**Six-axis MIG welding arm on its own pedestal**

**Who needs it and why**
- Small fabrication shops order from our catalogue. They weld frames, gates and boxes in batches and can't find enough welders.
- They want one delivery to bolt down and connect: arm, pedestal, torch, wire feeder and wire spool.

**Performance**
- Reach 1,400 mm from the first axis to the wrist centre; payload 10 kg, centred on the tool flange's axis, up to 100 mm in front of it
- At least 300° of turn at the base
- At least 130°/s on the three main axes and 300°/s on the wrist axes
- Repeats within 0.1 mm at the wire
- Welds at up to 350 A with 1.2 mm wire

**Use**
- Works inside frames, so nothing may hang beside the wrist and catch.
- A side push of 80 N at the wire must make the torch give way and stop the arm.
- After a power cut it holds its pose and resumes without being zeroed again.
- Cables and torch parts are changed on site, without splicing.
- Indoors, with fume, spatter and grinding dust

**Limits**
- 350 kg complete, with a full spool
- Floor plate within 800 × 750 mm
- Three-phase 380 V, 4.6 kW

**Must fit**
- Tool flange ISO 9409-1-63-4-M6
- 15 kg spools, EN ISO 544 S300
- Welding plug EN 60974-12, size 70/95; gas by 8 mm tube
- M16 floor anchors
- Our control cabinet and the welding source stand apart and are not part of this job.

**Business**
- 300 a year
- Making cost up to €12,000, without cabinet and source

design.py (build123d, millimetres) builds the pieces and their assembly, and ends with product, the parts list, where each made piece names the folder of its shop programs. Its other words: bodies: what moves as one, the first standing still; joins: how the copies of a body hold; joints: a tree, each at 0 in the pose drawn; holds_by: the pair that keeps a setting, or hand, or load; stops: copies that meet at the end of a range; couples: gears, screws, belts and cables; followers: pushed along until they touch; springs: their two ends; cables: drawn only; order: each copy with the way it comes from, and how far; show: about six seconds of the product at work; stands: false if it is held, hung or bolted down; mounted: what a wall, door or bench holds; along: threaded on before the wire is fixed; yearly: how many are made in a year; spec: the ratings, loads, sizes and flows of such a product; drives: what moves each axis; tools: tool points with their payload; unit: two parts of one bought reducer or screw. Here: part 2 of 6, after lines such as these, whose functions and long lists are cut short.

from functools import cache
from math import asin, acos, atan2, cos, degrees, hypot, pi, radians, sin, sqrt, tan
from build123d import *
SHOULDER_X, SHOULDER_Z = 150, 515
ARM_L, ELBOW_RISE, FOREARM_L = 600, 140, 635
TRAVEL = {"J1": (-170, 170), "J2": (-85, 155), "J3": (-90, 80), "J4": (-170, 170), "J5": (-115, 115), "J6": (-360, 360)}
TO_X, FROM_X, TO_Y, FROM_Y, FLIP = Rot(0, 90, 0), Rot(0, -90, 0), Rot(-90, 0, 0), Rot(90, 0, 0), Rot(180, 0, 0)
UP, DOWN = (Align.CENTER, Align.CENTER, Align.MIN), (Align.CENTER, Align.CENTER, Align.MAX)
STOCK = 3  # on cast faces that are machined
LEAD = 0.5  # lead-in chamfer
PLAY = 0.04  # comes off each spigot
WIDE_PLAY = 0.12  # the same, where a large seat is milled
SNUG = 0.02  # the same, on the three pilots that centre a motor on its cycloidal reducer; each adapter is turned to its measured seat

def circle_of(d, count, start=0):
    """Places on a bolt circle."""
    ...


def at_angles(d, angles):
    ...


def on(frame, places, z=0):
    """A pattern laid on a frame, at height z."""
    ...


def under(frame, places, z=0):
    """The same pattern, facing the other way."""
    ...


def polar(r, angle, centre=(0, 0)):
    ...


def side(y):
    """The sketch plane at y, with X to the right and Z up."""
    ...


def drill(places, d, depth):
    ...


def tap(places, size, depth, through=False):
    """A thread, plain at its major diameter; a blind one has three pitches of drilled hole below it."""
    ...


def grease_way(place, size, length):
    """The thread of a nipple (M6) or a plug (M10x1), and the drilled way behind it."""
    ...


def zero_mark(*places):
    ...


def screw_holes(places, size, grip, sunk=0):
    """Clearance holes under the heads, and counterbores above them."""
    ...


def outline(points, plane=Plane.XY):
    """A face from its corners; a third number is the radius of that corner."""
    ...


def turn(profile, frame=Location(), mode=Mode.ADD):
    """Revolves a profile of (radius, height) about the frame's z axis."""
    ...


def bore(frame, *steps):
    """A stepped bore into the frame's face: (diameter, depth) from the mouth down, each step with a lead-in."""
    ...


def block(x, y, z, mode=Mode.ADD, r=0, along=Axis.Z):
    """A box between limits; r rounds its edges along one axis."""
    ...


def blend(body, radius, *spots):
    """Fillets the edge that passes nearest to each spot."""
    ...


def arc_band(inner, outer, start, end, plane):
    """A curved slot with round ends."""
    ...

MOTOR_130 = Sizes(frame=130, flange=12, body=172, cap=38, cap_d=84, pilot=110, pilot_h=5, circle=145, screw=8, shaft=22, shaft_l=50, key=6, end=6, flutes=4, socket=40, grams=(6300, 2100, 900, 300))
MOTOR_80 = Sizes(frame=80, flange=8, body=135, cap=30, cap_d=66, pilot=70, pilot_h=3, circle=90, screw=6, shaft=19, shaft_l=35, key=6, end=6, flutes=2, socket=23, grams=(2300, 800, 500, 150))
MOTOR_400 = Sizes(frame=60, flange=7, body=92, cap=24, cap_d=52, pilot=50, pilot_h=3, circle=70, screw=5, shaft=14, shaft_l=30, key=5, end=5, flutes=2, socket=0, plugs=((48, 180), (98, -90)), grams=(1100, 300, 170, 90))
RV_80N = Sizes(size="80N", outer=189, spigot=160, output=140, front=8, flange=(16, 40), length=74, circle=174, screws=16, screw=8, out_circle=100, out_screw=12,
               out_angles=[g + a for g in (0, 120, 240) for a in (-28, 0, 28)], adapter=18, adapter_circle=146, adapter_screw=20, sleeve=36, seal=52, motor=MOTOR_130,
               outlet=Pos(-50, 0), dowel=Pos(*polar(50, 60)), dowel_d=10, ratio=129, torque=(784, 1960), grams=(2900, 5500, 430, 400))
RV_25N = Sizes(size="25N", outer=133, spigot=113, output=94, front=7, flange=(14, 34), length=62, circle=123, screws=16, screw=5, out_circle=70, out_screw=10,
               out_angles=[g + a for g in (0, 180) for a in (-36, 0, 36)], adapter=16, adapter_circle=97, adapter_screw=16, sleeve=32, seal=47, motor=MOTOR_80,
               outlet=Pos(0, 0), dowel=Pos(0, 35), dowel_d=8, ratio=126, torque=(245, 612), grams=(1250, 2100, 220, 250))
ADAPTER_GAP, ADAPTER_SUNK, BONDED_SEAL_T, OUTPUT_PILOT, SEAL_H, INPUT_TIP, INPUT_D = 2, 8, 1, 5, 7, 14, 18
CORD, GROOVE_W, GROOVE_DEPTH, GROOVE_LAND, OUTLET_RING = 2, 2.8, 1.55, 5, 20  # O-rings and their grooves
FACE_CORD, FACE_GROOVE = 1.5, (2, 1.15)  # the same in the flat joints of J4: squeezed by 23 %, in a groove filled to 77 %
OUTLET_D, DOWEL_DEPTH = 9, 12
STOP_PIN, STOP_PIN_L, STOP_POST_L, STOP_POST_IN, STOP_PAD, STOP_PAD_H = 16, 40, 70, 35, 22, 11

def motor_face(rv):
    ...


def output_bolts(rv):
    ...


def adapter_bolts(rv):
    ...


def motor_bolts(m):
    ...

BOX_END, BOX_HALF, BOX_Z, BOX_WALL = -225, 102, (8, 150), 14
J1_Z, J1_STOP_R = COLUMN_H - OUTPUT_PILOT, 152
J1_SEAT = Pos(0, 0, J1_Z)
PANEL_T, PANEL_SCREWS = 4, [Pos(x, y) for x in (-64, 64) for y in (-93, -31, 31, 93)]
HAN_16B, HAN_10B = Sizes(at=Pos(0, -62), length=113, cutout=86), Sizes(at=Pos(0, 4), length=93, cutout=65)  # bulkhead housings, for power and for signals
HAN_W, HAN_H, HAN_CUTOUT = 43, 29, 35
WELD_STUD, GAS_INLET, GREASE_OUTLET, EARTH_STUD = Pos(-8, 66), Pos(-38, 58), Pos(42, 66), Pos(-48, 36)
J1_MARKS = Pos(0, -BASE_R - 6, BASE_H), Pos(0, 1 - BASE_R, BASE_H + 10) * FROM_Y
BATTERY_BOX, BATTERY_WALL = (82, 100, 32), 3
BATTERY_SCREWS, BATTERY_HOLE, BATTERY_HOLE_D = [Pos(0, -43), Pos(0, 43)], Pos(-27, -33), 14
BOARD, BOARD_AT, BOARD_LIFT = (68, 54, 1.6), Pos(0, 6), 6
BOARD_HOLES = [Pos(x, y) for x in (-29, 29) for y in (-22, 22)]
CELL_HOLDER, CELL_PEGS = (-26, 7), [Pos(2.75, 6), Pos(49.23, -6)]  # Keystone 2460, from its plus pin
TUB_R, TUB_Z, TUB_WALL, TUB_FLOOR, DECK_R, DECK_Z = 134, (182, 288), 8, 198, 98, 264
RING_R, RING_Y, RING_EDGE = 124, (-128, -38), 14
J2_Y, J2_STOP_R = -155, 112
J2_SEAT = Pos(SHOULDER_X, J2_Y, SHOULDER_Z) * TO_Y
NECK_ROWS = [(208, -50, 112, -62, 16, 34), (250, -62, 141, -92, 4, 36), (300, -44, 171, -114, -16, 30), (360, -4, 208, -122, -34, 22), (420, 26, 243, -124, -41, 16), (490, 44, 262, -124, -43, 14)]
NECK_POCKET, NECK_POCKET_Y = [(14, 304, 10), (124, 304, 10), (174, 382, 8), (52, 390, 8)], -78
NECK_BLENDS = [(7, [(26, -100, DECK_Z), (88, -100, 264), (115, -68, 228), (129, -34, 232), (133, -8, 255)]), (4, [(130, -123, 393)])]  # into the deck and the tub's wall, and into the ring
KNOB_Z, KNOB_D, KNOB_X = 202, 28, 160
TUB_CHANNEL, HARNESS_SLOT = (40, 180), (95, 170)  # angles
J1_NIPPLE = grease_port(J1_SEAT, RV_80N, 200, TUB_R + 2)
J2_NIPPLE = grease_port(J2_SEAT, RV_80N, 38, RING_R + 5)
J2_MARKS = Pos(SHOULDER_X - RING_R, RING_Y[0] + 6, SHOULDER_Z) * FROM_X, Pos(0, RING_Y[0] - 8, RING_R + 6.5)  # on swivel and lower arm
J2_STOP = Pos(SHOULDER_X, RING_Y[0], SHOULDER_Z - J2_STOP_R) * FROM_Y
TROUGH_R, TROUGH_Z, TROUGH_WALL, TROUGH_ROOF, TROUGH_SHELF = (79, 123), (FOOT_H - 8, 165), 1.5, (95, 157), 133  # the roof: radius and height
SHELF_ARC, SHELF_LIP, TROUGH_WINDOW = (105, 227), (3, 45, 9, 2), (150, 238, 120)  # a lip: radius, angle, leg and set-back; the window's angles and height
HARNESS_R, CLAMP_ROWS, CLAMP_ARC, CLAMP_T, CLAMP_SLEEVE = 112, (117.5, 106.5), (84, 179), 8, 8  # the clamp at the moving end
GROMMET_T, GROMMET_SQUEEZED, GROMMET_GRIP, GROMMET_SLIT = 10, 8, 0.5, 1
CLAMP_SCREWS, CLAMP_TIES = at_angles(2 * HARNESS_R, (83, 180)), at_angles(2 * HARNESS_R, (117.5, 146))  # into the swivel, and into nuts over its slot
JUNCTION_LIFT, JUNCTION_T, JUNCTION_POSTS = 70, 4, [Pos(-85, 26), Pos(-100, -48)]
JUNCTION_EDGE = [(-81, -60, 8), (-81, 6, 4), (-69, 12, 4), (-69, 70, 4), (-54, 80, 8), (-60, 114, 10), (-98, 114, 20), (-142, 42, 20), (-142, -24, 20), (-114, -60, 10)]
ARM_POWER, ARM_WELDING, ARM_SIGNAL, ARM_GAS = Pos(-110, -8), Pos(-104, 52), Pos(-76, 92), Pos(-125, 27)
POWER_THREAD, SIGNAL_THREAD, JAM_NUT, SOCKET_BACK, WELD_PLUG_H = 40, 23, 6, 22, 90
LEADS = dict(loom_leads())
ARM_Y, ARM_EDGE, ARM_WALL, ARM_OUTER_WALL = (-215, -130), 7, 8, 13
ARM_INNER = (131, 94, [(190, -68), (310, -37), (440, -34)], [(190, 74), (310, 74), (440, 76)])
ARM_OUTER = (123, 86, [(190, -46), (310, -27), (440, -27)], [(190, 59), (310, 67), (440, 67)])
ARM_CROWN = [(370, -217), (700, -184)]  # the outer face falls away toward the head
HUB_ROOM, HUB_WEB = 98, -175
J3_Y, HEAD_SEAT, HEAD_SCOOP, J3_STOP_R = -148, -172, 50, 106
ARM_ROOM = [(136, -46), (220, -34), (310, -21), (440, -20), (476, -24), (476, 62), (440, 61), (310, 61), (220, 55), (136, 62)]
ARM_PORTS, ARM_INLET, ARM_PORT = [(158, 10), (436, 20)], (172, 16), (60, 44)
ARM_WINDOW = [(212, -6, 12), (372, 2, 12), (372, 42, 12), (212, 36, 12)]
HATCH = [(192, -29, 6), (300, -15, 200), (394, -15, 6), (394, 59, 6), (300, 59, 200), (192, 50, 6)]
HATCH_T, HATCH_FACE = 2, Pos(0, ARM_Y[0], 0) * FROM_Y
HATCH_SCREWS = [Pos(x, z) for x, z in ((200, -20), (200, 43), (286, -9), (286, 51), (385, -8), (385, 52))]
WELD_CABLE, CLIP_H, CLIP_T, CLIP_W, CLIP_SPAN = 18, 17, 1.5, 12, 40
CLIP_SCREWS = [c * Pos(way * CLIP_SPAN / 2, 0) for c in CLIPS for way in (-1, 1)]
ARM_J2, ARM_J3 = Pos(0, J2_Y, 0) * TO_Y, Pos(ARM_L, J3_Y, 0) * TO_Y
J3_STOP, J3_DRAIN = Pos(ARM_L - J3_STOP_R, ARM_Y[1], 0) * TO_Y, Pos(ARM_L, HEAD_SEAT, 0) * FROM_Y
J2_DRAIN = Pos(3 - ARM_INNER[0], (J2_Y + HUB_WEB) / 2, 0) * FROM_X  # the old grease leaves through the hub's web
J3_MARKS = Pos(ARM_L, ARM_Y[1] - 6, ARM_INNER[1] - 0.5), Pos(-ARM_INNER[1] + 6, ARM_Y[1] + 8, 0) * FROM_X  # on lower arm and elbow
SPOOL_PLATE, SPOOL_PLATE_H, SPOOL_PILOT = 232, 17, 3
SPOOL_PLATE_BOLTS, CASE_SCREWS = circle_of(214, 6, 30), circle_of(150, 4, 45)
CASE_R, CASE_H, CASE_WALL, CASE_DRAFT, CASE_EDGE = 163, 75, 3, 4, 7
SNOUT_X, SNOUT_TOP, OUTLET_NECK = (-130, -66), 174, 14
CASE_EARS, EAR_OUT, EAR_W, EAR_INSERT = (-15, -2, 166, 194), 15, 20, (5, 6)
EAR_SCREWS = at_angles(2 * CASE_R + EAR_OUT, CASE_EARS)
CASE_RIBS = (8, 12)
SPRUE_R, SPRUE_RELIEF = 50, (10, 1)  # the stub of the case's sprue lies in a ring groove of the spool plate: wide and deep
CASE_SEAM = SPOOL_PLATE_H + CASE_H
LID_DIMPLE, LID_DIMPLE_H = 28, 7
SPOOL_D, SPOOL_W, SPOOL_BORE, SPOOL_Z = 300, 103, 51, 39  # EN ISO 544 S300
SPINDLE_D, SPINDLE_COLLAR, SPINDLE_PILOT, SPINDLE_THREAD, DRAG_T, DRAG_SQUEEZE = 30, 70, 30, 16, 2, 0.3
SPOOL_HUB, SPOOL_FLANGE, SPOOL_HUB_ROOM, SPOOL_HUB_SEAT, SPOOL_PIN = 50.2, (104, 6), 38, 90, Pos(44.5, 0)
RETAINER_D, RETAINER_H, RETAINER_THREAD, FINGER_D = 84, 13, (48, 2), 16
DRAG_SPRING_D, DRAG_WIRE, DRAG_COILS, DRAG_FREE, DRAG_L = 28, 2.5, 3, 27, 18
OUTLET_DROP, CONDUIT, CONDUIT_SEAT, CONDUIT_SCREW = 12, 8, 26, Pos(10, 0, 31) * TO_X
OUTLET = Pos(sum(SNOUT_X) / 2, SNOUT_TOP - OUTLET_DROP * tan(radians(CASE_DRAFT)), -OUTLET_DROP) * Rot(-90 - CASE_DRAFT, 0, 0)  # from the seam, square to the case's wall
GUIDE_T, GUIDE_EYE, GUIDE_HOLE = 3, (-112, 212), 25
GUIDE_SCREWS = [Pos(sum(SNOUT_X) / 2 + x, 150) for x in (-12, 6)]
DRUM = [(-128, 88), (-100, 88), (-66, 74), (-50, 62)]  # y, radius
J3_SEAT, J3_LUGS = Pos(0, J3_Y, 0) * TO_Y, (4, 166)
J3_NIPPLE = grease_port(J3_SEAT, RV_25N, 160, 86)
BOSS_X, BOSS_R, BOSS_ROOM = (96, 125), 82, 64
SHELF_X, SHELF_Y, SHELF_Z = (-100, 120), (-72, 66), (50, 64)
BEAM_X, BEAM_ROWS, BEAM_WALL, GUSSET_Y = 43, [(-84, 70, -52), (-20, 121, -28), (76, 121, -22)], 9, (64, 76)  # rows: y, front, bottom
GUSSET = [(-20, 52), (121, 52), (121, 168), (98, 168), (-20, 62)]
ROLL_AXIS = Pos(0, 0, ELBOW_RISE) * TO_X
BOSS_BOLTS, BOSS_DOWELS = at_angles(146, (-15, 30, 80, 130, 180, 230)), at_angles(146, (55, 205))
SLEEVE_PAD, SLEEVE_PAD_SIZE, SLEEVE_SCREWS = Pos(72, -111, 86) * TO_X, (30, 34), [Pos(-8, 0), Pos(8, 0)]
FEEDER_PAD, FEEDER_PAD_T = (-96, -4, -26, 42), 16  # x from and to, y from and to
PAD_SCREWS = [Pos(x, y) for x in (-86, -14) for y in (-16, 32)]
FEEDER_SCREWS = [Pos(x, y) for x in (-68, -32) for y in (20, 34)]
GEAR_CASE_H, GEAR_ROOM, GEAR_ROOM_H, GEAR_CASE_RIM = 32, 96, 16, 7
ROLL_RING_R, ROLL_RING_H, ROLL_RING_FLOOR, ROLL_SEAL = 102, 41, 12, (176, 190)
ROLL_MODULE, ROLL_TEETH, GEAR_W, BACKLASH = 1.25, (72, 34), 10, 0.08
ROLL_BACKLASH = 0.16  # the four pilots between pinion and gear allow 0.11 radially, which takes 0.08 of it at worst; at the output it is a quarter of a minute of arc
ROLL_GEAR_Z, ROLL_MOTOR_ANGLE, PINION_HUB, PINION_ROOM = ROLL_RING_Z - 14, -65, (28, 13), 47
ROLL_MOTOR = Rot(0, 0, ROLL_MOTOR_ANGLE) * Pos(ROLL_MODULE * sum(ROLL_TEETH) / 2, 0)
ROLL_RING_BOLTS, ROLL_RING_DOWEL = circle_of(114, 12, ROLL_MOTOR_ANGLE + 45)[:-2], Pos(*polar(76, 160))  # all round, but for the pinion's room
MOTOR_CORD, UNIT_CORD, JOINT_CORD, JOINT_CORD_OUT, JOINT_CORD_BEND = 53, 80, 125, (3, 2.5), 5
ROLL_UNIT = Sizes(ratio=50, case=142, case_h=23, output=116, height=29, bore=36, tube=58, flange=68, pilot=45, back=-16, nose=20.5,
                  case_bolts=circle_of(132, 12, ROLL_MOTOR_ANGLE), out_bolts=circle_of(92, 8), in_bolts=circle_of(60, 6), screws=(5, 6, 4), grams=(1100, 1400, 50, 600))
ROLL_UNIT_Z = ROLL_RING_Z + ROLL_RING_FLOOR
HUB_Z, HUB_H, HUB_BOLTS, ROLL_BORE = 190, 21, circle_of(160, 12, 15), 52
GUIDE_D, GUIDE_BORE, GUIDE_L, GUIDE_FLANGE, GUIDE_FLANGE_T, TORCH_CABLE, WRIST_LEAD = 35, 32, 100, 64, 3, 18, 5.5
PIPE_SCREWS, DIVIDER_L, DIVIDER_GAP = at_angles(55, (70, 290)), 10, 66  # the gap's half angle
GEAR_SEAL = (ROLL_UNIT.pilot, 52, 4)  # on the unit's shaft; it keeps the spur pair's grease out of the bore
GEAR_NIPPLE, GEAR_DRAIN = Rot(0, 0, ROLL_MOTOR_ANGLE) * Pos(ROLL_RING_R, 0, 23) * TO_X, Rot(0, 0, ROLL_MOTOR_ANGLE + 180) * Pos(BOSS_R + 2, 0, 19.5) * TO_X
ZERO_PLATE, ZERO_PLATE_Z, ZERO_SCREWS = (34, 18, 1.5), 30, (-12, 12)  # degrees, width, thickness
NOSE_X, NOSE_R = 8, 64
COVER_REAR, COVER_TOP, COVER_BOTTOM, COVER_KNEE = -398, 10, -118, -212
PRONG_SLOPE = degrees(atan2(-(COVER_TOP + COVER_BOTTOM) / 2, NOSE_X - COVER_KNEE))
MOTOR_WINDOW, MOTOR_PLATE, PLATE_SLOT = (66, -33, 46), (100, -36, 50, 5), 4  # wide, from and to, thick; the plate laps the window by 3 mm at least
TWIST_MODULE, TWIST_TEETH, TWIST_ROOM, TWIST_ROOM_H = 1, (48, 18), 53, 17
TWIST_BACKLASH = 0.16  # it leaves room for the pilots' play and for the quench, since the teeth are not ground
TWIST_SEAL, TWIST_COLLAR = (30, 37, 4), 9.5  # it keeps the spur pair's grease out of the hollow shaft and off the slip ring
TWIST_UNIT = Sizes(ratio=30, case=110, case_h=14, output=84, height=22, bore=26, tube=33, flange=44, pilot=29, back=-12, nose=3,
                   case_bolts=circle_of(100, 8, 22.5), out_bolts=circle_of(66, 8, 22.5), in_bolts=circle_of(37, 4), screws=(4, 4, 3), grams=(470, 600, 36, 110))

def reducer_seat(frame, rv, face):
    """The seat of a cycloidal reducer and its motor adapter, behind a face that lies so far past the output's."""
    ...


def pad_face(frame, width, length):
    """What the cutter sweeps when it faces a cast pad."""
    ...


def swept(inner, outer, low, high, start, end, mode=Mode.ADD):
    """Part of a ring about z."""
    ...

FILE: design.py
def make_trough_shelf():
    """The loom's upper run glides on it, where the U never comes; its ends are bent down."""
    (inner, outer), t, (radius, angle, leg, back) = TROUGH_R, TROUGH_WALL, SHELF_LIP
    with BuildPart() as p:
        swept(inner, outer, 0, t, *SHELF_ARC)
        for edge, way in zip(SHELF_ARC, (1, -1)):
            root = Rot(0, 0, edge) * Pos(0, -way * back)
            lip = root * outline([(inner + back, 0), (outer - back, 0), (outer - back, t), (inner + back, t)], Plane.XZ)
            knee = Axis((root * Pos(0, 0, -radius)).position, (*polar(way, edge), 0))
            extrude(lip, -way * back)
            revolve(lip, knee, angle)
            extrude(lip.rotate(knee, angle), way * leg)
    return p.part


def make_j1_stop_post():
    """Tough, not hard: in an overrun it bends at 26 kN, before the swivel's knob can break, takes up 320 J in 30 degrees, and is replaced."""
    r = STOP_PIN / 2 + 0.01
    with BuildPart() as p:
        turn([(0, -STOP_POST_IN), (r, -STOP_POST_IN, 1), (r, STOP_POST_L - STOP_POST_IN, 1), (0, STOP_POST_L - STOP_POST_IN)])
    return p.part


def swivel_tub():
    with BuildPart() as p:
        wall = [(0, TUB_Z[0] - STOCK), (TUB_R, TUB_Z[0] - STOCK), (TUB_R - 1, TUB_Z[1], 3), (TUB_R - TUB_WALL - 1, TUB_Z[1], 3), (TUB_R - TUB_WALL, DECK_Z), (0, DECK_Z)]
        revolve(outline(wall, Plane.XZ), Axis.Z)
        extrude(arc_band(DECK_R, TUB_R - TUB_WALL - 1, *TUB_CHANNEL, Plane.XY.offset(TUB_FLOOR)), DECK_Z - TUB_FLOOR, mode=Mode.SUBTRACT)
        extrude(arc_band(DECK_R + 2, TUB_R - TUB_WALL - 2, *HARNESS_SLOT, Plane.XY.offset(TUB_FLOOR)), -30, mode=Mode.SUBTRACT)
    return p.part


@cache
def swivel_casting():
    with BuildPart() as p:
        for z, x0, x1, y0, y1, r in NECK_ROWS:
            with BuildSketch(Plane.XY.offset(z)), Locations(((x0 + x1) / 2, (y0 + y1) / 2)):
                RectangleRounded(x1 - x0, y1 - y0, r)
        loft()
        extrude(outline(NECK_POCKET, side(NECK_POCKET_Y)), 55, taper=-6, mode=Mode.SUBTRACT)
        fillet(p.faces().filter_by(Plane.XZ).sort_by(SortBy.AREA)[-1].edges(), 6)
        add(swivel_tub())
        rim = [(0, RING_Y[0] - STOCK), (RING_R, RING_Y[0] - STOCK), (RING_R - 2, RING_Y[1], RING_EDGE), (0, RING_Y[1])]
        revolve(Pos(SHOULDER_X, 0, SHOULDER_Z) * outline(rim), Axis((SHOULDER_X, 0, SHOULDER_Z), (0, 1, 0)))
        knob = [(110, 0), (KNOB_X, 0), (KNOB_X, KNOB_D / 2 - 1, 7), (110, KNOB_D / 2 + 2)]  # it meets the stop on the base
        revolve(Pos(0, 0, KNOB_Z) * outline(knob), Axis((0, 0, KNOB_Z), (1, 0, 0)))
        blend(p, 4, *[(TUB_R, KNOB_D / 2 * y, KNOB_Z + KNOB_D / 2 * z) for y, z in ((0.7, -0.7), (0.7, 0.7), (-1, 0))])
        for radius, spots in NECK_BLENDS:
            blend(p, radius, *spots)
        with Locations(J1_NIPPLE, J2_NIPPLE):
            Cylinder(8, 10, align=DOWN)
        well = MOTOR_130.frame / 2 + 2  # the motors' wells and the cored seats
        for deep, r in ((motor_face(RV_80N) - 2, 12), (motor_face(RV_80N) - 2 * STOCK, 46)):  # their corners stop short of the adapter's O-ring
            block((-well, well), (-well, well), (J1_Z + deep, 700), Mode.SUBTRACT, r)
            block((SHOULDER_X - well, SHOULDER_X + well), (J2_Y + deep, 0), (SHOULDER_Z - well, SHOULDER_Z + well), Mode.SUBTRACT, r, Axis.Y)
        drill([J1_SEAT * FLIP, J2_SEAT * FLIP], RV_80N.spigot - 2 * STOCK, motor_face(RV_80N) - STOCK)
    return p.part


def make_swivel():
    with BuildPart() as p:
        add(swivel_casting())
        drill([Pos(0, 0, TUB_Z[0]), Pos(SHOULDER_X, RING_Y[0], SHOULDER_Z) * TO_Y], 2 * TUB_R + 2, STOCK)
        reducer_seat(J1_SEAT, RV_80N, TUB_Z[0] - J1_Z)
        reducer_seat(J2_SEAT, RV_80N, RING_Y[0] - J2_Y)
        drill([J2_STOP], STOP_PIN, STOP_PIN_L - STOP_PAD_H)
        for nipple, r in ((J1_NIPPLE, TUB_R), (J2_NIPPLE, RING_R)):  # fresh grease goes in at the motor's end and pushes the old through the reducer and out of its output
            grease_way(nipple, 6, r + 7 - RV_80N.spigot / 2)
        tap(on(Location(), CLAMP_SCREWS, TUB_FLOOR), 5, TUB_FLOOR - TUB_Z[0], through=True)
        tap(on(Location(), JUNCTION_POSTS, DECK_Z), 8, 16)
        zero_mark(J1_MARKS[1], J2_MARKS[0])
    return p.part


def lead_slot(lead, width):
    """From a lead's place in the swivel's clamp to the nearer edge."""
    way = 1 if lead.row > HARNESS_R else -1
    with BuildSketch() as s, Locations(Rot(0, 0, lead.angle) * Pos(lead.row + 6 * way, 0)):
        SlotCenterToCenter(12, width)
    return s.sketch


def make_harness_grommet():  # soft rubber; each lead is pushed into it sideways, through a slit
    with BuildPart() as p:
        extrude(arc_band(DECK_R + 0.5, TUB_R - TUB_WALL - 1.5, *CLAMP_ARC, Plane.XY), GROMMET_T)
        for lead in LEADS.values():
            drill([Pos(*polar(lead.row, lead.angle), GROMMET_T)], lead.d - GROMMET_GRIP, GROMMET_T)
            extrude(lead_slot(lead, GROMMET_SLIT), GROMMET_T, mode=Mode.SUBTRACT)
        drill(on(Location(), CLAMP_SCREWS + CLAMP_TIES, GROMMET_T), CLAMP_SLEEVE - GROMMET_GRIP, GROMMET_T)
    return p.part


def clamp_outline():
    return arc_band(DECK_R + 1, TUB_R - TUB_WALL - 2, *CLAMP_ARC, Plane.XY)


def clamp_slots():
    return [lead_slot(lead, max(lead.d + 1, 6)) for lead in LEADS.values()]


def make_harness_clamp():
    """A comb that the leads are laid into from both sides. One lies under the grommet and one on it; drawn together on four sleeves, they squeeze it by a fifth."""
    with BuildPart() as p:
        extrude(clamp_outline(), CLAMP_T)
        for slot in clamp_slots():
            extrude(slot, CLAMP_T, mode=Mode.SUBTRACT)
        screw_holes(on(Location(), CLAMP_SCREWS + CLAMP_TIES, CLAMP_T), 5, CLAMP_T)
    return p.part


def make_junction_plate():
    top = Pos(0, 0, JUNCTION_T)
    with BuildPart() as p:
        extrude(outline(JUNCTION_EDGE), JUNCTION_T)
        for place, shank in ((ARM_POWER, POWER_THREAD), (ARM_SIGNAL, SIGNAL_THREAD), (ARM_WELDING, 20), (ARM_GAS, 14)):
            drill([top * place], shank + 0.5, JUNCTION_T)
        screw_holes(on(top, JUNCTION_POSTS), 8, JUNCTION_T)
    return p.part


def ring_groove(rv, r, z):
    """An O-ring's groove in a spigot of radius r, from z upward."""
    floor = rv.spigot / 2 - GROOVE_DEPTH
    return [(r, z), (floor, z), (floor, z + GROOVE_W), (r, z + GROOVE_W)]


def adapter_profile(rv):
    r, h, m, seal_z = (rv.spigot - SNUG) / 2, rv.adapter, rv.motor, 3
    return [(rv.sleeve / 2 + 3, 0), (r, 0, LEAD), *ring_groove(rv, r, h - GROOVE_LAND - GROOVE_W), (r, h, 1), (m.pilot / 2, h, LEAD), (m.pilot / 2, seal_z + SEAL_H), (rv.seal / 2, seal_z + SEAL_H, LEAD), (rv.seal / 2, seal_z), (rv.sleeve / 2 + 3, seal_z)]


def motor_adapter(rv):
    """It shuts the grease in: the motor's threads are blind, and its own screws sit on bonded seals."""
    with BuildPart() as p:
        turn(adapter_profile(rv))
        tap(on(Location(), motor_bolts(rv.motor), rv.adapter), rv.motor.screw, 10)
        screw_holes(under(Location(), adapter_bolts(rv), ADAPTER_SUNK), 6, rv.adapter - ADAPTER_SUNK, ADAPTER_SUNK)
    return p.part


def make_large_adapter():
    return motor_adapter(RV_80N)


def make_small_adapter():
    return motor_adapter(RV_25N)


def socket_screws(han):
    return [han.at * Pos(way * (han.length / 2 - 5), y) for way in (-1, 1) for y in (-16, 16)]


SOCKET_SCREWS = socket_screws(HAN_16B) + socket_screws(HAN_10B)


def make_connector_plate():
    with BuildPart() as p:
        with BuildSketch():
            RectangleRounded(BOX_Z[1] - BOX_Z[0], 2 * BOX_HALF, 8)
            for han in (HAN_16B, HAN_10B):
                with Locations(han.at):
                    RectangleRounded(han.cutout, HAN_CUTOUT, 2, mode=Mode.SUBTRACT)
        extrude(amount=PANEL_T)
        top = Pos(0, 0, PANEL_T)
        screw_holes(on(top, PANEL_SCREWS), 5, PANEL_T)
        drill([top * WELD_STUD], 20.5, PANEL_T)
        tap(on(top, SOCKET_SCREWS), 4, PANEL_T, through=True)
        drill(on(top, [GAS_INLET, GREASE_OUTLET]), 14.5, PANEL_T)
        tap([top * EARTH_STUD], 6, PANEL_T, through=True)
    return p.part


def battery_room():
    x, y, boss = BATTERY_BOX[0] / 2 - BATTERY_WALL, BATTERY_BOX[1] / 2 - BATTERY_WALL, BATTERY_SCREWS[1].position.Y - 6
    end = [(x, y, 7), (7, y, 6.5), (7, boss, 3), (-7, boss, 3), (-7, y, 6.5), (-x, y, 7)]
    return outline(end + [(-a, -b, r) for a, b, r in end])


def make_battery_cover():
    w, l, h = BATTERY_BOX
    with BuildPart() as p:
        block((-w / 2, w / 2), (-l / 2, l / 2), (0, h), r=8)
        chamfer(p.edges().group_by(Axis.Z)[-1], 2)
        extrude(battery_room(), h - BATTERY_WALL, mode=Mode.SUBTRACT)
        screw_holes(on(Location(), BATTERY_SCREWS, h - 4), 4, h - 4, 4)
    return p.part


def make_battery_board():
    with BuildPart() as p:
        Box(*BOARD, align=UP)
        drill(on(Location(), BOARD_HOLES, BOARD[2]), 3.2, BOARD[2])
        drill(on(Pos(*CELL_HOLDER), CELL_PEGS, BOARD[2]), 2.64, BOARD[2])
    return p.part


# ================================================================ lower arm
def arm_outline(hub, head, front, back, y):
    """The lower arm's edge: round at both joints, with a waist that bows backward."""
    with BuildSketch(side(y)) as s:
        with BuildLine():
            tail = CenterArc((0, 0), hub, 62, 234)
            nose = CenterArc((ARM_L, 0), head, -112, 210)
            Spline(tail @ 1, *front, nose @ 0, tangents=(tail % 1, nose % 0))
            Spline(nose @ 1, *back[::-1], tail @ 0, tangents=(nose % 1, tail % 0))
        make_face()
    return s.sketch


@cache
def arm_body():
    start, end = ARM_CROWN
    with BuildPart() as p:
        loft([arm_outline(*ARM_INNER, ARM_Y[1] + STOCK), arm_outline(*ARM_OUTER, start[1])], ruled=True)
        with BuildSketch():
            with BuildLine():
                TangentArc(start, end, tangent=(1, 0))
                Polyline(end, (end[0], -240), (start[0], -240), start)
            make_face()
        extrude(amount=150, both=True, mode=Mode.SUBTRACT)
        fillet([e for e in p.edges() if e.bounding_box().max.Y < end[1] and abs(e.center().X - start[0]) > 0.1], ARM_EDGE)
    return p.part


def arm_room():
    with BuildPart() as p:
        extrude(outline([(*c, 8) for c in ARM_ROOM], side(ARM_Y[1] - ARM_WALL)), ARM_Y[1] - ARM_Y[0] - ARM_WALL - ARM_OUTER_WALL, taper=4)
    return p.part


def stop_groove():
    """The arc in which the J2 stop runs."""
    low, high = TRAVEL["J2"]
    return arc_band(J2_STOP_R - STOP_PAD / 2 - 1, J2_STOP_R + STOP_PAD / 2 + 1, low + 178, high + 182, side(ARM_Y[1]))


@cache
def arm_casting():
    with BuildPart() as p:
        add(arm_body())
        add(arm_room(), mode=Mode.SUBTRACT)
        extrude(outline(ARM_WINDOW, side(-190)), 30, mode=Mode.SUBTRACT)
        with BuildSketch(side(-190)), Locations(*ARM_PORTS):
            SlotOverall(*ARM_PORT)
        extrude(amount=30, mode=Mode.SUBTRACT)
        with BuildSketch(side(-150)), Locations(ARM_INLET):  # the harness comes in from the swivel's side
            SlotOverall(*ARM_PORT)
        extrude(amount=-30, mode=Mode.SUBTRACT)
        room = [(0, 0), (21, 0), (26, HUB_WEB - STOCK), (HUB_ROOM - STOCK - 2, HUB_WEB - STOCK, 8), (HUB_ROOM - STOCK, -230), (0, -230)]
        revolve(outline(room), Axis.Y, mode=Mode.SUBTRACT)
        for y, length, width, x in ((HEAD_SEAT - STOCK, 2 * HEAD_SCOOP + 4, 2 * HEAD_SCOOP + 2, ARM_L), (-218, 204, 118, ARM_L - 32)):  # the scoop round the J3 screws
            with BuildSketch(side(y)), Locations((x, 0)):
                Ellipse(length / 2, width / 2)
        loft(mode=Mode.SUBTRACT)
    return p.part


def make_lower_arm():
    big, small = RV_80N, RV_25N
    with BuildPart() as p:
        add(arm_casting())
        block((-200, 800), (ARM_Y[1], 0), (-200, 200), Mode.SUBTRACT)
        block((-200, 800), (-250, ARM_Y[0]), (-200, 200), Mode.SUBTRACT)
        for frame, rv, y, seat in ((ARM_J2, big, J2_Y, HUB_WEB), (ARM_J3, small, J3_Y, HEAD_SEAT)):
            depth = ARM_Y[1] - y
            bore(frame * Pos(0, 0, depth), (rv.outer + 4, depth - OUTPUT_PILOT), (rv.output, depth))
            screw_holes(under(frame, output_bolts(rv), seat - y), rv.out_screw, y - seat)
            drill([frame * rv.dowel], rv.dowel_d, DOWEL_DEPTH)
        drill([Pos(0, HUB_WEB, 0) * TO_Y], big.out_circle + 30, STOCK)
        drill([Pos(ARM_L, HEAD_SEAT, 0) * TO_Y], 2 * HEAD_SCOOP - 2, STOCK)
        grease_way(J3_DRAIN, 10, J3_Y - HEAD_SEAT)
        drill([ARM_J2 * big.outlet], OUTLET_D - 3, (J2_Y - HUB_WEB) / 2)
        grease_way(J2_DRAIN, 10, big.outlet.position.X - J2_DRAIN.position.X + 5)
        zero_mark(J2_MARKS[1], J3_MARKS[0])
        extrude(stop_groove(), STOP_PAD_H, mode=Mode.SUBTRACT)
        drill([J3_STOP], STOP_PIN, STOP_PIN_L - STOP_PAD_H)
        bore(HATCH_FACE, (2 * HUB_ROOM, SPOOL_PILOT + 1))
        tap(on(HATCH_FACE, SPOOL_PLATE_BOLTS), 6, 14)
        tap(on(HATCH_FACE, HATCH_SCREWS + CLIP_SCREWS), 4, 8)
    return p.part


def make_harness_cover():
    with BuildPart() as p:
        extrude(outline(HATCH), HATCH_T)
        screw_holes(on(Location(), HATCH_SCREWS + CLIP_SCREWS, HATCH_T), 4, HATCH_T)
    return p.part


def make_cable_clip():
    """A screwed saddle, 1 mm lower than the welding cable that it grips."""
    t, half, end, high = CLIP_T, WELD_CABLE / 2, CLIP_SPAN / 2 + 6, CLIP_H
    right = [(end, 0), (end, t), (half + t, t, t), (half + t, high + t, 4 + t)]
    inside = [(-half, 0, 2 * t), (-half, high, 4), (half, high, 4), (half, 0, 2 * t)]
    with BuildPart() as p:
        extrude(outline([*right, *[(-c[0], *c[1:]) for c in right[::-1]], *inside], side(0)), CLIP_W / 2, both=True)
        screw_holes([Pos(way * CLIP_SPAN / 2, 0, t) for way in (-1, 1)], 4, t)
    return p.part


# ================================================================ wire spool
SPOOL_PLATE_PROFILE = [(SPINDLE_PILOT / 2, 6), (HUB_ROOM - 10, 6), (HUB_ROOM - 10, -SPOOL_PILOT), (HUB_ROOM - WIDE_PLAY / 2, -SPOOL_PILOT, LEAD), (HUB_ROOM - WIDE_PLAY / 2, 0),
                       (SPOOL_PLATE / 2, 0, LEAD), (SPOOL_PLATE / 2, SPOOL_PLATE_H, 2), (SPINDLE_PILOT / 2, SPOOL_PLATE_H, LEAD)]
SPINDLE_BOLTS = circle_of(50, 4)


def make_spool_plate():
    wide, deep = SPRUE_RELIEF
    with BuildPart() as p:
        turn(SPOOL_PLATE_PROFILE)
        swept(SPRUE_R - wide / 2, SPRUE_R + wide / 2, SPOOL_PLATE_H - deep, SPOOL_PLATE_H, 0, 360, Mode.SUBTRACT)
        screw_holes(on(Location(), SPOOL_PLATE_BOLTS, 9), 6, 9, SPOOL_PLATE_H - 9)
        screw_holes(under(Location(), SPINDLE_BOLTS, 6), 6, SPOOL_PLATE_H - 6)
        tap(on(Location(), CASE_SCREWS, SPOOL_PLATE_H), 5, SPOOL_PLATE_H - 6, through=True)
    return p.part


SPOOL_SEAT = SPOOL_Z - SPOOL_PLATE_H
SPINDLE_FACE = SPOOL_SEAT - SPOOL_FLANGE[1] - DRAG_T + DRAG_SQUEEZE
SPINDLE_L, RETAINER_Z = CASE_SEAM + CASE_H - LID_DIMPLE_H - CASE_WALL - SPOOL_PLATE_H, SPOOL_SEAT + SPOOL_W
SPINDLE_THREAD_L, HUB_THREAD_L = 36, RETAINER_H + 5  # the hand nut follows a spool that is up to 3 mm narrower


def make_spindle():  # its end carries the lid
    r, pilot, end = SPINDLE_D / 2 - 0.1, (SPINDLE_PILOT - PLAY) / 2, SPINDLE_THREAD / 2
    with BuildPart() as p:
        turn([(0, -6), (pilot, -6, LEAD), (pilot, 0), (SPINDLE_COLLAR / 2, 0, LEAD), (SPINDLE_COLLAR / 2, SPINDLE_FACE, LEAD), (r, SPINDLE_FACE), (r, SPOOL_HUB_SEAT - 2, 1), (end, SPOOL_HUB_SEAT - 2),
              (end, SPINDLE_L, 1.3), (0, SPINDLE_L)])
        tap(under(Location(), SPINDLE_BOLTS), 6, SPINDLE_FACE, through=True)
        tap([Pos(0, 0, SPINDLE_L)], 8, 16)
    return p.part


def make_spool_hub():
    """It stays on the spindle with its brake; the head of a screw in its flange enters the spool's driving hole."""
    (flange, t), r, thread_r, end = SPOOL_FLANGE, SPOOL_HUB / 2, RETAINER_THREAD[0] / 2, RETAINER_Z + RETAINER_H
    relief = end - HUB_THREAD_L
    with BuildPart() as p:
        turn([(SPINDLE_D / 2, SPOOL_SEAT - t, LEAD), (flange / 2, SPOOL_SEAT - t, LEAD), (flange / 2, SPOOL_SEAT, LEAD), (r, SPOOL_SEAT), (r, relief - 4, LEAD), (thread_r - 1.5, relief - 4), (thread_r - 1.5, relief),
              (thread_r, relief), (thread_r, end, 1.5), (SPOOL_HUB_ROOM / 2, end, LEAD), (SPOOL_HUB_ROOM / 2, SPOOL_HUB_SEAT), (SPINDLE_D / 2, SPOOL_HUB_SEAT)])
        tap([Pos(0, 0, SPOOL_SEAT) * SPOOL_PIN], 5, t, through=True)
    return p.part


FINGER_GRIPS = circle_of(RETAINER_D + FINGER_D / 2, 6)


def make_spool_retainer():  # the hand nut that clamps the spool to its hub; its thread is M48x2
    with BuildPart() as p:
        turn([(RETAINER_THREAD[0] / 2, 0), (RETAINER_D / 2, 0, 1), (RETAINER_D / 2, RETAINER_H, 1), (RETAINER_THREAD[0] / 2, RETAINER_H)])
        drill(on(Location(), FINGER_GRIPS, RETAINER_H), FINGER_D, RETAINER_H - 3)
    return p.part


def make_drag_washer():  # felt, on which the spring presses the hub so that the spool doesn't overrun
    with BuildPart() as p:
        turn([(SPINDLE_D / 2 + 1, 0), (SPINDLE_COLLAR / 2 - 1, 0), (SPINDLE_COLLAR / 2 - 1, DRAG_T), (SPINDLE_D / 2 + 1, DRAG_T)])
    return p.part


def make_drag_spring():
    with BuildPart() as p:
        turn([(DRAG_SPRING_D / 2 - DRAG_WIRE, 0), (DRAG_SPRING_D / 2, 0), (DRAG_SPRING_D / 2, DRAG_L), (DRAG_SPRING_D / 2 - DRAG_WIRE, DRAG_L)])
    return p.part


def case_body(inset):
    """The drum and its wire snout, from the seam at z = 0 outward, so far inside the skin."""
    with BuildPart() as p:
        with BuildSketch() as s:
            with Locations(Rot(0, 0, -90)):
                Circle(CASE_R - inset)
            add(outline([(SNOUT_X[0] + inset, 60), (SNOUT_X[1] - inset, 60), (SNOUT_X[1] - inset, SNOUT_TOP - inset, 14 - inset), (SNOUT_X[0] + inset, SNOUT_TOP - inset, 14 - inset)]))
            fillet([v for v in s.vertices() if 60 < v.Y < SNOUT_TOP - 18], 3 + inset)
        extrude(amount=CASE_H - inset, taper=CASE_DRAFT)
        fillet(p.edges().group_by(Axis.Z)[-1], CASE_EDGE - inset)
    return p.part


@cache
def case_half():
    """What case and lid share: the shell, its ears and their ribs."""
    lean = tan(radians(CASE_DRAFT))
    with BuildPart() as p:
        add(case_body(0))
        with BuildSketch(), Locations(*at_angles(2 * CASE_R + EAR_OUT - 6, CASE_EARS)):
            RectangleRounded(EAR_OUT + 6, EAR_W, 3)
        extrude(amount=CASE_WALL)
        ribs = [(a, way * (EAR_W / 2 - 3), EAR_OUT - 3, 42) for a in CASE_EARS for way in (-1, 1)] + [(a, 0, 6, 62) for a in CASE_RIBS]
        for angle, across, out, high in ribs:
            sections = [Rot(0, 0, angle) * Pos(CASE_R - lean * z - 2, across, z) * Face(Wire.make_polygon([(0, -t), (w, -t), (w, t), (0, t)])) for z, w, t in ((0, out + 2, 1.2), (high, 3, 0.7))]
            loft(sections, ruled=True)
        add(case_body(CASE_WALL), mode=Mode.SUBTRACT)
    return p.part

def case_moulding():
    with BuildPart() as p:
        mirror(case_half(), Plane.XY)
        with Locations(*EAR_SCREWS):  # bosses for the inserts
            Cone(4.3, 4.6, EAR_INSERT[1], align=DOWN)
        drill(EAR_SCREWS, *EAR_INSERT)
        floor = Pos(0, 0, CASE_WALL - CASE_H)
        drill([floor], SPINDLE_COLLAR + 2, CASE_WALL)
        screw_holes(on(floor, CASE_SCREWS), 5, CASE_WALL)
        screw_holes(on(floor, GUIDE_SCREWS), 4, CASE_WALL)
    return p.part


def make_spool_case():
    with BuildPart() as p:
        add(case_moulding())
        drill([OUTLET * Pos(0, 0, 1)], OUTLET_NECK + 0.2, CASE_WALL + 2)
    return p.part


def lid_dimple(grow):
    r, low = LID_DIMPLE / 2 + grow, CASE_H - LID_DIMPLE_H - grow
    with BuildPart() as p:
        turn([(0, low), (r - 2, low), (r, CASE_H), (0, CASE_H)])
    return p.part


def make_spool_lid():
    with BuildPart() as p:
        add(case_half())
        add(lid_dimple(CASE_WALL))
        add(lid_dimple(0), mode=Mode.SUBTRACT)
        screw_holes([Pos(0, 0, CASE_H - LID_DIMPLE_H)], 8, CASE_WALL)
        screw_holes(on(Location(), EAR_SCREWS, CASE_WALL), 4, CASE_WALL)
    return p.part


def make_wire_outlet():
    """A brass guide, held in the case's wall by a nut on its M14x1; a set screw holds the conduit in its nipple."""
    neck = OUTLET_NECK / 2
    with BuildPart() as p:
        turn([(2.5, -9, 1), (neck, -9, 0.8), (neck, -2.5), (neck - 0.8, -2.5), (neck - 0.8, 0), (18, 0, 1), (18, 24, 3), (10, 24), (10, 38, 1), (7, 38), (7, 62, 1), (CONDUIT / 2 + 0.1, 62), (CONDUIT / 2 + 0.1, CONDUIT_SEAT), (2.5, CONDUIT_SEAT)])
        tap([CONDUIT_SCREW], 4, 8, through=True)
    return p.part


def make_cable_guide():
    (x, y), (a, b) = GUIDE_EYE, [s.position for s in GUIDE_SCREWS]
    with BuildPart() as p:
        extrude(outline([(a.X - 8, a.Y - 8, 4), (b.X + 8, a.Y - 8, 4), (b.X + 8, y - 24, 4), (x + 20, y - 20, 4), (x + 20, y + 20, 6), (x - 20, y + 20, 6), (x - 20, y - 20, 4), (a.X - 8, y - 24, 4)]), GUIDE_T)
        drill([Pos(x, y, GUIDE_T)], GUIDE_HOLE, GUIDE_T)
        screw_holes(on(Location(), GUIDE_SCREWS, GUIDE_T), 4, GUIDE_T)
    return p.part


# ================================================================ elbow and J4
def beam_section(y, front, bottom, wall=0):
    """The beam's outside, or its core where a wall is given."""
    top = SHELF_Z[1] - 2
    if wall:
        return outline([(BEAM_X + wall, bottom + 1.6 * wall, 4), (front - wall, top - wall - 3, 4), (BEAM_X + wall, top - wall - 3, 4)], side(y))
    return outline([(BEAM_X, bottom), (BEAM_X + 14, bottom), (front, top - 16), (front, top), (BEAM_X, top)], side(y))


@cache
def elbow_casting():
    with BuildPart() as p:
        (y0, r0), (y1, r1), (y2, r2), (y3, r3) = DRUM
        revolve(outline([(0, y0 - STOCK), (r0, y0 - STOCK), (r1, y1, 14), (r2, y2, 14), (r3, y3, 5), (0, y3)]), Axis.Y)
        rear, face = BOSS_X
        boss = [(face + STOCK, BOSS_ROOM), (face + STOCK, BOSS_R + 1), (rear, BOSS_R, 9), (rear, BOSS_ROOM + 1, 2)]
        revolve(Pos(0, 0, ELBOW_RISE) * outline(boss), Axis((0, 0, ELBOW_RISE), (1, 0, 0)))
        shelf = [(SHELF_X[0], SHELF_Y[1], 16), (SHELF_X[0], -34, 16), (-50, SHELF_Y[0]), (40, SHELF_Y[0]), (SHELF_X[1], -34, 10), (SHELF_X[1], SHELF_Y[1])]
        extrude(outline(shelf, Plane.XY.offset(SHELF_Z[0])), SHELF_Z[1] - SHELF_Z[0] - 1)
        block(FEEDER_PAD[:2], FEEDER_PAD[2:], (SHELF_Z[0] + 2, SHELF_Z[1] + STOCK), r=8)
        # the cheek that ties the drum to the roll boss
        cheek = [(46, [(-104, 12, 9), (-52, -4, 9), (14, 56, 4), (-104, 60, 9)]), (86, [(-70, 52, 6), (-16, 26, 9), (32, 60, 4), (-70, 72, 6)]), (122, [(-50, 62, 6), (0, 42, 9), (48, 70, 4), (-50, 76, 4)])]
        loft([outline(corners, Plane.YZ.offset(x)) for x, corners in cheek])
        loft([beam_section(*row) for row in BEAM_ROWS], ruled=True)
        extrude(outline(GUSSET, side(GUSSET_Y[1])), GUSSET_Y[1] - GUSSET_Y[0])
        loft([beam_section(-46, 100, -37, BEAM_WALL), *[beam_section(*row, BEAM_WALL) for row in BEAM_ROWS[1:]]], ruled=True, mode=Mode.SUBTRACT)
        with BuildSketch(Plane(SLEEVE_PAD * Pos(0, 0, STOCK))):
            RectangleRounded(*SLEEVE_PAD_SIZE, 4)
        extrude(amount=-36)
        with BuildSketch(side(y0 - STOCK)), Locations(*at_angles(2 * J3_STOP_R - 24, J3_LUGS)):  # the stops of J3
            RectangleRounded(40, 22, 5)
        extrude(amount=-20 - STOCK)
        with Locations(J3_NIPPLE):
            Cylinder(8, 12, align=DOWN)
        with BuildSketch(Plane(ROLL_AXIS * ROLL_MOTOR * Pos(0, 0, face + STOCK))):
            RectangleRounded(MOTOR_400.frame + 6, MOTOR_400.frame + 6, 6)
            with Locations((0, -MOTOR_400.frame / 2)):  # lets the motor's socket pass
                RectangleRounded(20, 20, 4)
        extrude(amount=-MOTOR_400.body - 8, mode=Mode.SUBTRACT)
        well = MOTOR_80.frame / 2 + 2
        block((-well, well), (J3_Y, 60), (-well, well), Mode.SUBTRACT, 12, Axis.Y)
        drill([J3_SEAT * FLIP], RV_25N.spigot - 2 * STOCK, motor_face(RV_25N) - STOCK)
    return p.part


def make_elbow():
    with BuildPart() as p:
        add(elbow_casting())
        drill([Pos(0, DRUM[0][0], 0) * TO_Y, ROLL_AXIS * Pos(0, 0, BOSS_X[1]) * FLIP], 300, STOCK)
        extrude(pad_face(SLEEVE_PAD, *SLEEVE_PAD_SIZE), STOCK, mode=Mode.SUBTRACT)
        block(FEEDER_PAD[:2], FEEDER_PAD[2:], (SHELF_Z[1], SHELF_Z[1] + STOCK), Mode.SUBTRACT)
        reducer_seat(J3_SEAT, RV_25N, DRUM[0][0] - J3_Y)
        grease_way(J3_NIPPLE, 6, DRUM[0][1] - RV_25N.spigot / 2)
        zero_mark(J3_MARKS[1])
        tap(on(ROLL_AXIS, BOSS_BOLTS, BOSS_X[1]), 6, 14)
        drill(on(ROLL_AXIS, BOSS_DOWELS, BOSS_X[1]), 8, 12)
        tap(on(SLEEVE_PAD, SLEEVE_SCREWS), 4, 10)
        tap(on(Location(), PAD_SCREWS, SHELF_Z[1]), 5, SHELF_Z[1] - SHELF_Z[0], through=True)
    return p.part


def make_feeder_pad():  # keeps the live feeder off the arm
    with BuildPart() as p:
        block(FEEDER_PAD[:2], FEEDER_PAD[2:], (0, FEEDER_PAD_T), r=8)
        screw_holes(on(Location(), PAD_SCREWS, 5), 5, 5, FEEDER_PAD_T - 5)
        tap(on(Location(), FEEDER_SCREWS, FEEDER_PAD_T), 5, FEEDER_PAD_T, through=True)
    return p.part


def gear_outline(module, teeth, z=0, backlash=BACKLASH):
    """Involute teeth of 20 degrees, the first on +x."""
    pitch, involute = module * teeth / 2, lambda a: tan(a) - a
    base, root, tip = pitch * cos(radians(20)), pitch - 1.25 * module, pitch + module
    half = lambda r: degrees((pi * module - backlash) / (4 * pitch) + involute(radians(20)) - involute(acos(min(base / r, 1))))
    low = max(base, root + 0.35 * module)
    foot = half(low) + degrees(0.22 * module / root)
    edges = []
    for a in (360 * k / teeth for k in range(teeth)):
        for way in (-1, 1):
            flank = [polar(r, a + way * half(r)) for r in (low, (low + tip) / 2, tip)]
            edges += [Edge.make_three_point_arc(*flank), Edge.make_line(polar(root, a + way * foot), flank[0])]
        edges += [Edge.make_line(polar(tip, a - half(tip)), polar(tip, a + half(tip))), Edge.make_line(polar(root, a + foot), polar(root, a + 360 / teeth - foot))]
    face = Face(Wire(edges))
    return Pos(0, 0, z) * (face if face.normal_at().Z > 0 else -face)


def keyway(m, low, high):
    """A hub's keyway to DIN 6885, on +x."""
    block((0, m.shaft / 2 + m.key / 2 - 0.2), (-m.key / 2, m.key / 2), (low, high), Mode.SUBTRACT)


def gear_case_step():
    """What stands behind the gear case's rim: the joint face and the motor's seat."""
    with BuildSketch() as s:
        Circle(BOSS_R + 2)
        with Locations(ROLL_MOTOR):
            Rectangle(90, MOTOR_400.frame + 2)
        fillet([v for v in s.vertices() if abs(hypot(v.X, v.Y) - BOSS_R - 2) < 0.01 and v.Y < -10], 10.5)
    return s.sketch


def gear_case_blank():
    h, floor, (shaft, seal, seal_h) = GEAR_CASE_H, GEAR_CASE_H - GEAR_ROOM_H, GEAR_SEAL
    relief = ROLL_UNIT_Z + ROLL_UNIT.back - ROLL_UNIT.nose - 1 - BOSS_X[1]
    with BuildPart() as p:
        turn([(GUIDE_D / 2, 0, LEAD), (ROLL_RING_R, 0), (ROLL_RING_R, h, LEAD), (GEAR_ROOM / 2, h, LEAD), (GEAR_ROOM / 2, floor), (seal / 2, floor, LEAD), (seal / 2, floor - seal_h),
              (shaft / 2 + 1, floor - seal_h), (shaft / 2 + 1, relief), (GUIDE_D / 2, relief)])
    return p.part


def round_cord(inner):
    """What the middle of an O-ring encloses."""
    with BuildSketch() as s:
        Circle((inner + FACE_CORD) / 2)
    return s.sketch


def joint_cord(grow=0):
    """The same for the O-ring between gear case and roll ring, which runs round both gears."""
    span, bend = ROLL_MOTOR.position.length, JOINT_CORD_BEND - grow
    large, small = (room / 2 + out + grow for room, out in zip((GEAR_ROOM, PINION_ROOM), JOINT_CORD_OUT))
    waist = degrees(acos((span**2 + (large + bend) ** 2 - (small + bend) ** 2) / (2 * span * (large + bend))))
    neck = degrees(acos((span**2 + (small + bend) ** 2 - (large + bend) ** 2) / (2 * span * (small + bend))))
    with BuildSketch() as s:
        with BuildLine():
            gear = CenterArc((0, 0), large, ROLL_MOTOR_ANGLE + waist, 360 - 2 * waist)
            pinion = CenterArc(ROLL_MOTOR.position, small, ROLL_MOTOR_ANGLE - 180 + neck, 360 - 2 * neck)
            TangentArc(gear @ 1, pinion @ 0, tangent=gear % 1)
            TangentArc(pinion @ 1, gear @ 0, tangent=pinion % 1)
        make_face()
    return s.sketch


def face_groove(face, inside, outside):
    """An O-ring's groove between two outlines."""
    extrude(face * (outside - inside), FACE_GROOVE[1], dir=-Plane(face).z_dir, mode=Mode.SUBTRACT)


def round_groove(face, inner):
    face_groove(face, *[round_cord(inner + way * FACE_GROOVE[0]) for way in (-1, 1)])


def make_gear_case():
    h, m = GEAR_CASE_H, MOTOR_400
    with BuildPart() as p:
        extrude(gear_case_step(), h)
        turn([(0, h - GEAR_CASE_RIM), (150, h - GEAR_CASE_RIM), (150, h), (0, h)])
        add(gear_case_blank(), mode=Mode.INTERSECT)
        drill([ROLL_MOTOR * FLIP], PINION_ROOM, h)
        bore(ROLL_MOTOR * FLIP, (m.pilot, m.pilot_h + 1))
        round_groove(ROLL_MOTOR * FLIP, MOTOR_CORD)
        face_groove(Pos(0, 0, h), *[joint_cord(way * FACE_GROOVE[0] / 2) for way in (-1, 1)])
        tap(under(ROLL_MOTOR, motor_bolts(m)), m.screw, 11)
        screw_holes(under(Location(), ROLL_RING_BOLTS), 6, h)
        screw_holes(on(Location(), BOSS_BOLTS, h - 12), 6, h - 12, 12)
        drill(under(Location(), BOSS_DOWELS), 8, 10)
        drill([Pos(0, 0, h) * ROLL_RING_DOWEL], 6, 10)
        tap(under(Location(), PIPE_SCREWS), 4, 7)
        grease_way(GEAR_NIPPLE, 6, 14)
        grease_way(GEAR_DRAIN, 10, BOSS_R + 3 - GEAR_ROOM / 2)
    return p.part


def roll_ring_blank():
    u, r, h, floor, spigot = ROLL_UNIT, ROLL_RING_R, ROLL_RING_H, ROLL_RING_FLOOR, (GEAR_ROOM - WIDE_PLAY) / 2
    seal = ROLL_SEAL[1] / 2
    with BuildPart() as p:
        turn([(u.flange / 2 + 2, -3), (spigot, -3, LEAD), (spigot, 0), (r, 0, LEAD), (r, h, LEAD), (seal, h, LEAD), (seal, h - SEAL_H), (seal - 3, h - SEAL_H), (seal - 3, floor + 3),
              (u.case / 2, floor + 3, LEAD), (u.case / 2, floor), (u.flange / 2 + 2, floor)])
    return p.part


def make_roll_ring():
    """The one screw of the unit that lies in the pinion's room sits on a bonded seal."""
    floor = ROLL_RING_FLOOR
    with BuildPart() as p:
        add(roll_ring_blank())
        round_groove(Pos(0, 0, floor), UNIT_CORD)
        screw_holes(under(Location(), ROLL_UNIT.case_bolts, 6), 5, floor - 6, 6)
        tap(under(Location(), ROLL_RING_BOLTS), 6, floor, through=True)
        drill([ROLL_RING_DOWEL * FLIP], 6, 8)
        tap([s * Pos(0, 0, 0.1) for s in zero_screws(0, ZERO_PLATE_Z - 4)], 3, 11, through=True)
    return p.part


def zero_screws(lift, z):
    return [Rot(0, 0, a - 90) * Pos(ROLL_RING_R + lift, 0, z) * TO_X for a in ZERO_SCREWS]


def make_zero_plate():
    """The J4 zero mark, rolled to the orange ring."""
    span, width, t = ZERO_PLATE
    with BuildPart() as p:
        revolve(Rot(0, 0, -90 - span / 2) * outline([(ROLL_RING_R, -width / 2), (ROLL_RING_R + t, -width / 2), (ROLL_RING_R + t, width / 2), (ROLL_RING_R, width / 2)], Plane.XZ), Axis.Z, span)
        screw_holes(zero_screws(t + 0.1, -4), 3, t + 1)
        block((-0.1, 0.1), (-ROLL_RING_R - t - 1, -ROLL_RING_R - t + 0.3), (0, width / 2 - 1), Mode.SUBTRACT)
    return p.part


def make_roll_hub():  # its bore steadies the guide pipe
    u, r, seat, steady = ROLL_UNIT, ROLL_SEAL[0] / 2, ROLL_UNIT_Z + ROLL_UNIT.height - HUB_Z, GUIDE_D / 2 + 0.2
    with BuildPart() as p:
        turn([(steady, seat, 1), (u.output / 2, seat), (u.output / 2, 3, LEAD), (u.case / 2 + 2, 3), (u.case / 2 + 2, 0), (r - WIDE_PLAY / 2, 0, 1), (r - WIDE_PLAY / 2, HUB_H, LEAD), (steady, HUB_H, 1)])
        screw_holes(on(Location(), u.out_bolts, HUB_H - 7), 6, HUB_H - 7 - seat, 7)
        screw_holes(under(Location(), HUB_BOLTS), 5, HUB_H)
    return p.part


def make_roll_gear():
    """It and its pinion run at up to 13 m/s in semi-fluid grease. They are hobbed to size in tempered steel and see no quench afterwards;
    their flanks bear 275 MPa at the rated torque and 480 at the peak, of 650 allowed."""
    u, sunk = ROLL_UNIT, 4.5
    with BuildPart() as p:
        extrude(gear_outline(ROLL_MODULE, ROLL_TEETH[0], backlash=ROLL_BACKLASH), GEAR_W)
        bore(Pos(0, 0, GEAR_W), (u.pilot, GEAR_W))
        screw_holes(under(Location(), u.in_bolts, sunk), u.screws[2], GEAR_W - sunk, sunk)
    return p.part


def make_twist_gear():
    """The seal of the J6 spur room runs on its ground collar."""
    u, collar = TWIST_UNIT, TWIST_SEAL[0] / 2
    with BuildPart() as p:
        extrude(gear_outline(TWIST_MODULE, TWIST_TEETH[0], backlash=TWIST_BACKLASH), GEAR_W)
        turn([(0, -TWIST_COLLAR), (collar, -TWIST_COLLAR, 0.8), (collar, 0), (0, 0)])
        bore(Pos(0, 0, GEAR_W), (u.pilot, u.nose + 1))
        drill([Pos(0, 0, GEAR_W)], u.bore, GEAR_W + TWIST_COLLAR)
        screw_holes(under(Location(), u.in_bolts), u.screws[2], GEAR_W)
    return p.part


PINION_SCREW = Rot(0, 0, 90) * Pos(PINION_HUB[0] / 2, 0, -PINION_HUB[1] / 2) * TO_X


def make_roll_pinion():
    d, length = PINION_HUB
    with BuildPart() as p:
        extrude(gear_outline(ROLL_MODULE, ROLL_TEETH[1], backlash=ROLL_BACKLASH), GEAR_W)
        Cylinder(d / 2, length, align=DOWN)
        bore(Pos(0, 0, -length) * FLIP, (MOTOR_400.shaft, length + GEAR_W))
        keyway(MOTOR_400, -length, GEAR_W)
        tap([PINION_SCREW], 4, d / 2 - 4, through=True)
    return p.part


def make_guide_pipe():
    r, t = GUIDE_D / 2 - 0.1, GUIDE_FLANGE_T
    with BuildPart() as p:
        turn([(GUIDE_BORE / 2, -t, 1), (GUIDE_FLANGE / 2, -t, LEAD), (GUIDE_FLANGE / 2, 0), (r, 0), (r, GUIDE_L, LEAD), (GUIDE_BORE / 2, GUIDE_L, LEAD)])
        screw_holes(on(Location(), PIPE_SCREWS), 4, t)
    return p.part


def divider_blank():
    r, t, hole = GUIDE_BORE / 2 - 0.1, GUIDE_FLANGE_T, (TORCH_CABLE + 1) / 2
    with BuildPart() as p:
        turn([(hole, -t, LEAD), (GUIDE_FLANGE / 2, -t, LEAD), (GUIDE_FLANGE / 2, 0), (r, 0), (r, DIVIDER_L, LEAD), (hole, DIVIDER_L, LEAD)])
    return p.part


def divider_gap():
    return outline([(0, 0), polar(GUIDE_FLANGE, 180 - DIVIDER_GAP), (-GUIDE_FLANGE, 0), polar(GUIDE_FLANGE, 180 + DIVIDER_GAP)])


def make_cable_divider():
    """An open C, whose throat of 17.4 is pushed sideways over the finished torch cable. It centres that cable, and the leads lie in its gap."""
    with BuildPart() as p:
        add(divider_blank())
        extrude(divider_gap(), DIVIDER_L, both=True, mode=Mode.SUBTRACT)
        screw_holes(on(Location(), PIPE_SCREWS), 4, GUIDE_FLANGE_T)
    return p.part


# ================================================================ forearm and J5
def cover_outline(inset, y, short=(0, 0)):
    """The edge of a side cover: a level tail below J4, rising to a round nose on J5."""
    r, top, bottom = NOSE_R - inset, COVER_TOP - inset, COVER_BOTTOM + inset
    knee = tan(radians(PRONG_SLOPE / 2)) * r
    with BuildSketch(side(y)) as s:
        with BuildLine():
            nose = CenterArc(polar(-short[1], PRONG_SLOPE, (NOSE_X, 0)), r, PRONG_SLOPE - 90, 180)
            tail = CenterArc((COVER_REAR + NOSE_R + short[0], (top + bottom) / 2), r, 90, 180)
            FilletPolyline(nose @ 1, (COVER_KNEE - knee, top), tail @ 0, radius=90 + inset)
            FilletPolyline(tail @ 1, (COVER_KNEE + knee, bottom), nose @ 0, radius=90 - inset)
        make_face()
    return s.sketch


def far_side(places):
    """A pattern of the near flank, as it lies on the far one."""
    return [Pos(p.position.X, -p.position.Y) for p in places]


def motor_window(motor):
    width, low, high = MOTOR_WINDOW
    return Plane(motor) * outline([(-width / 2, low, 4), (width / 2, low, 4), (width / 2, high, 10), (-width / 2, high, 10)])
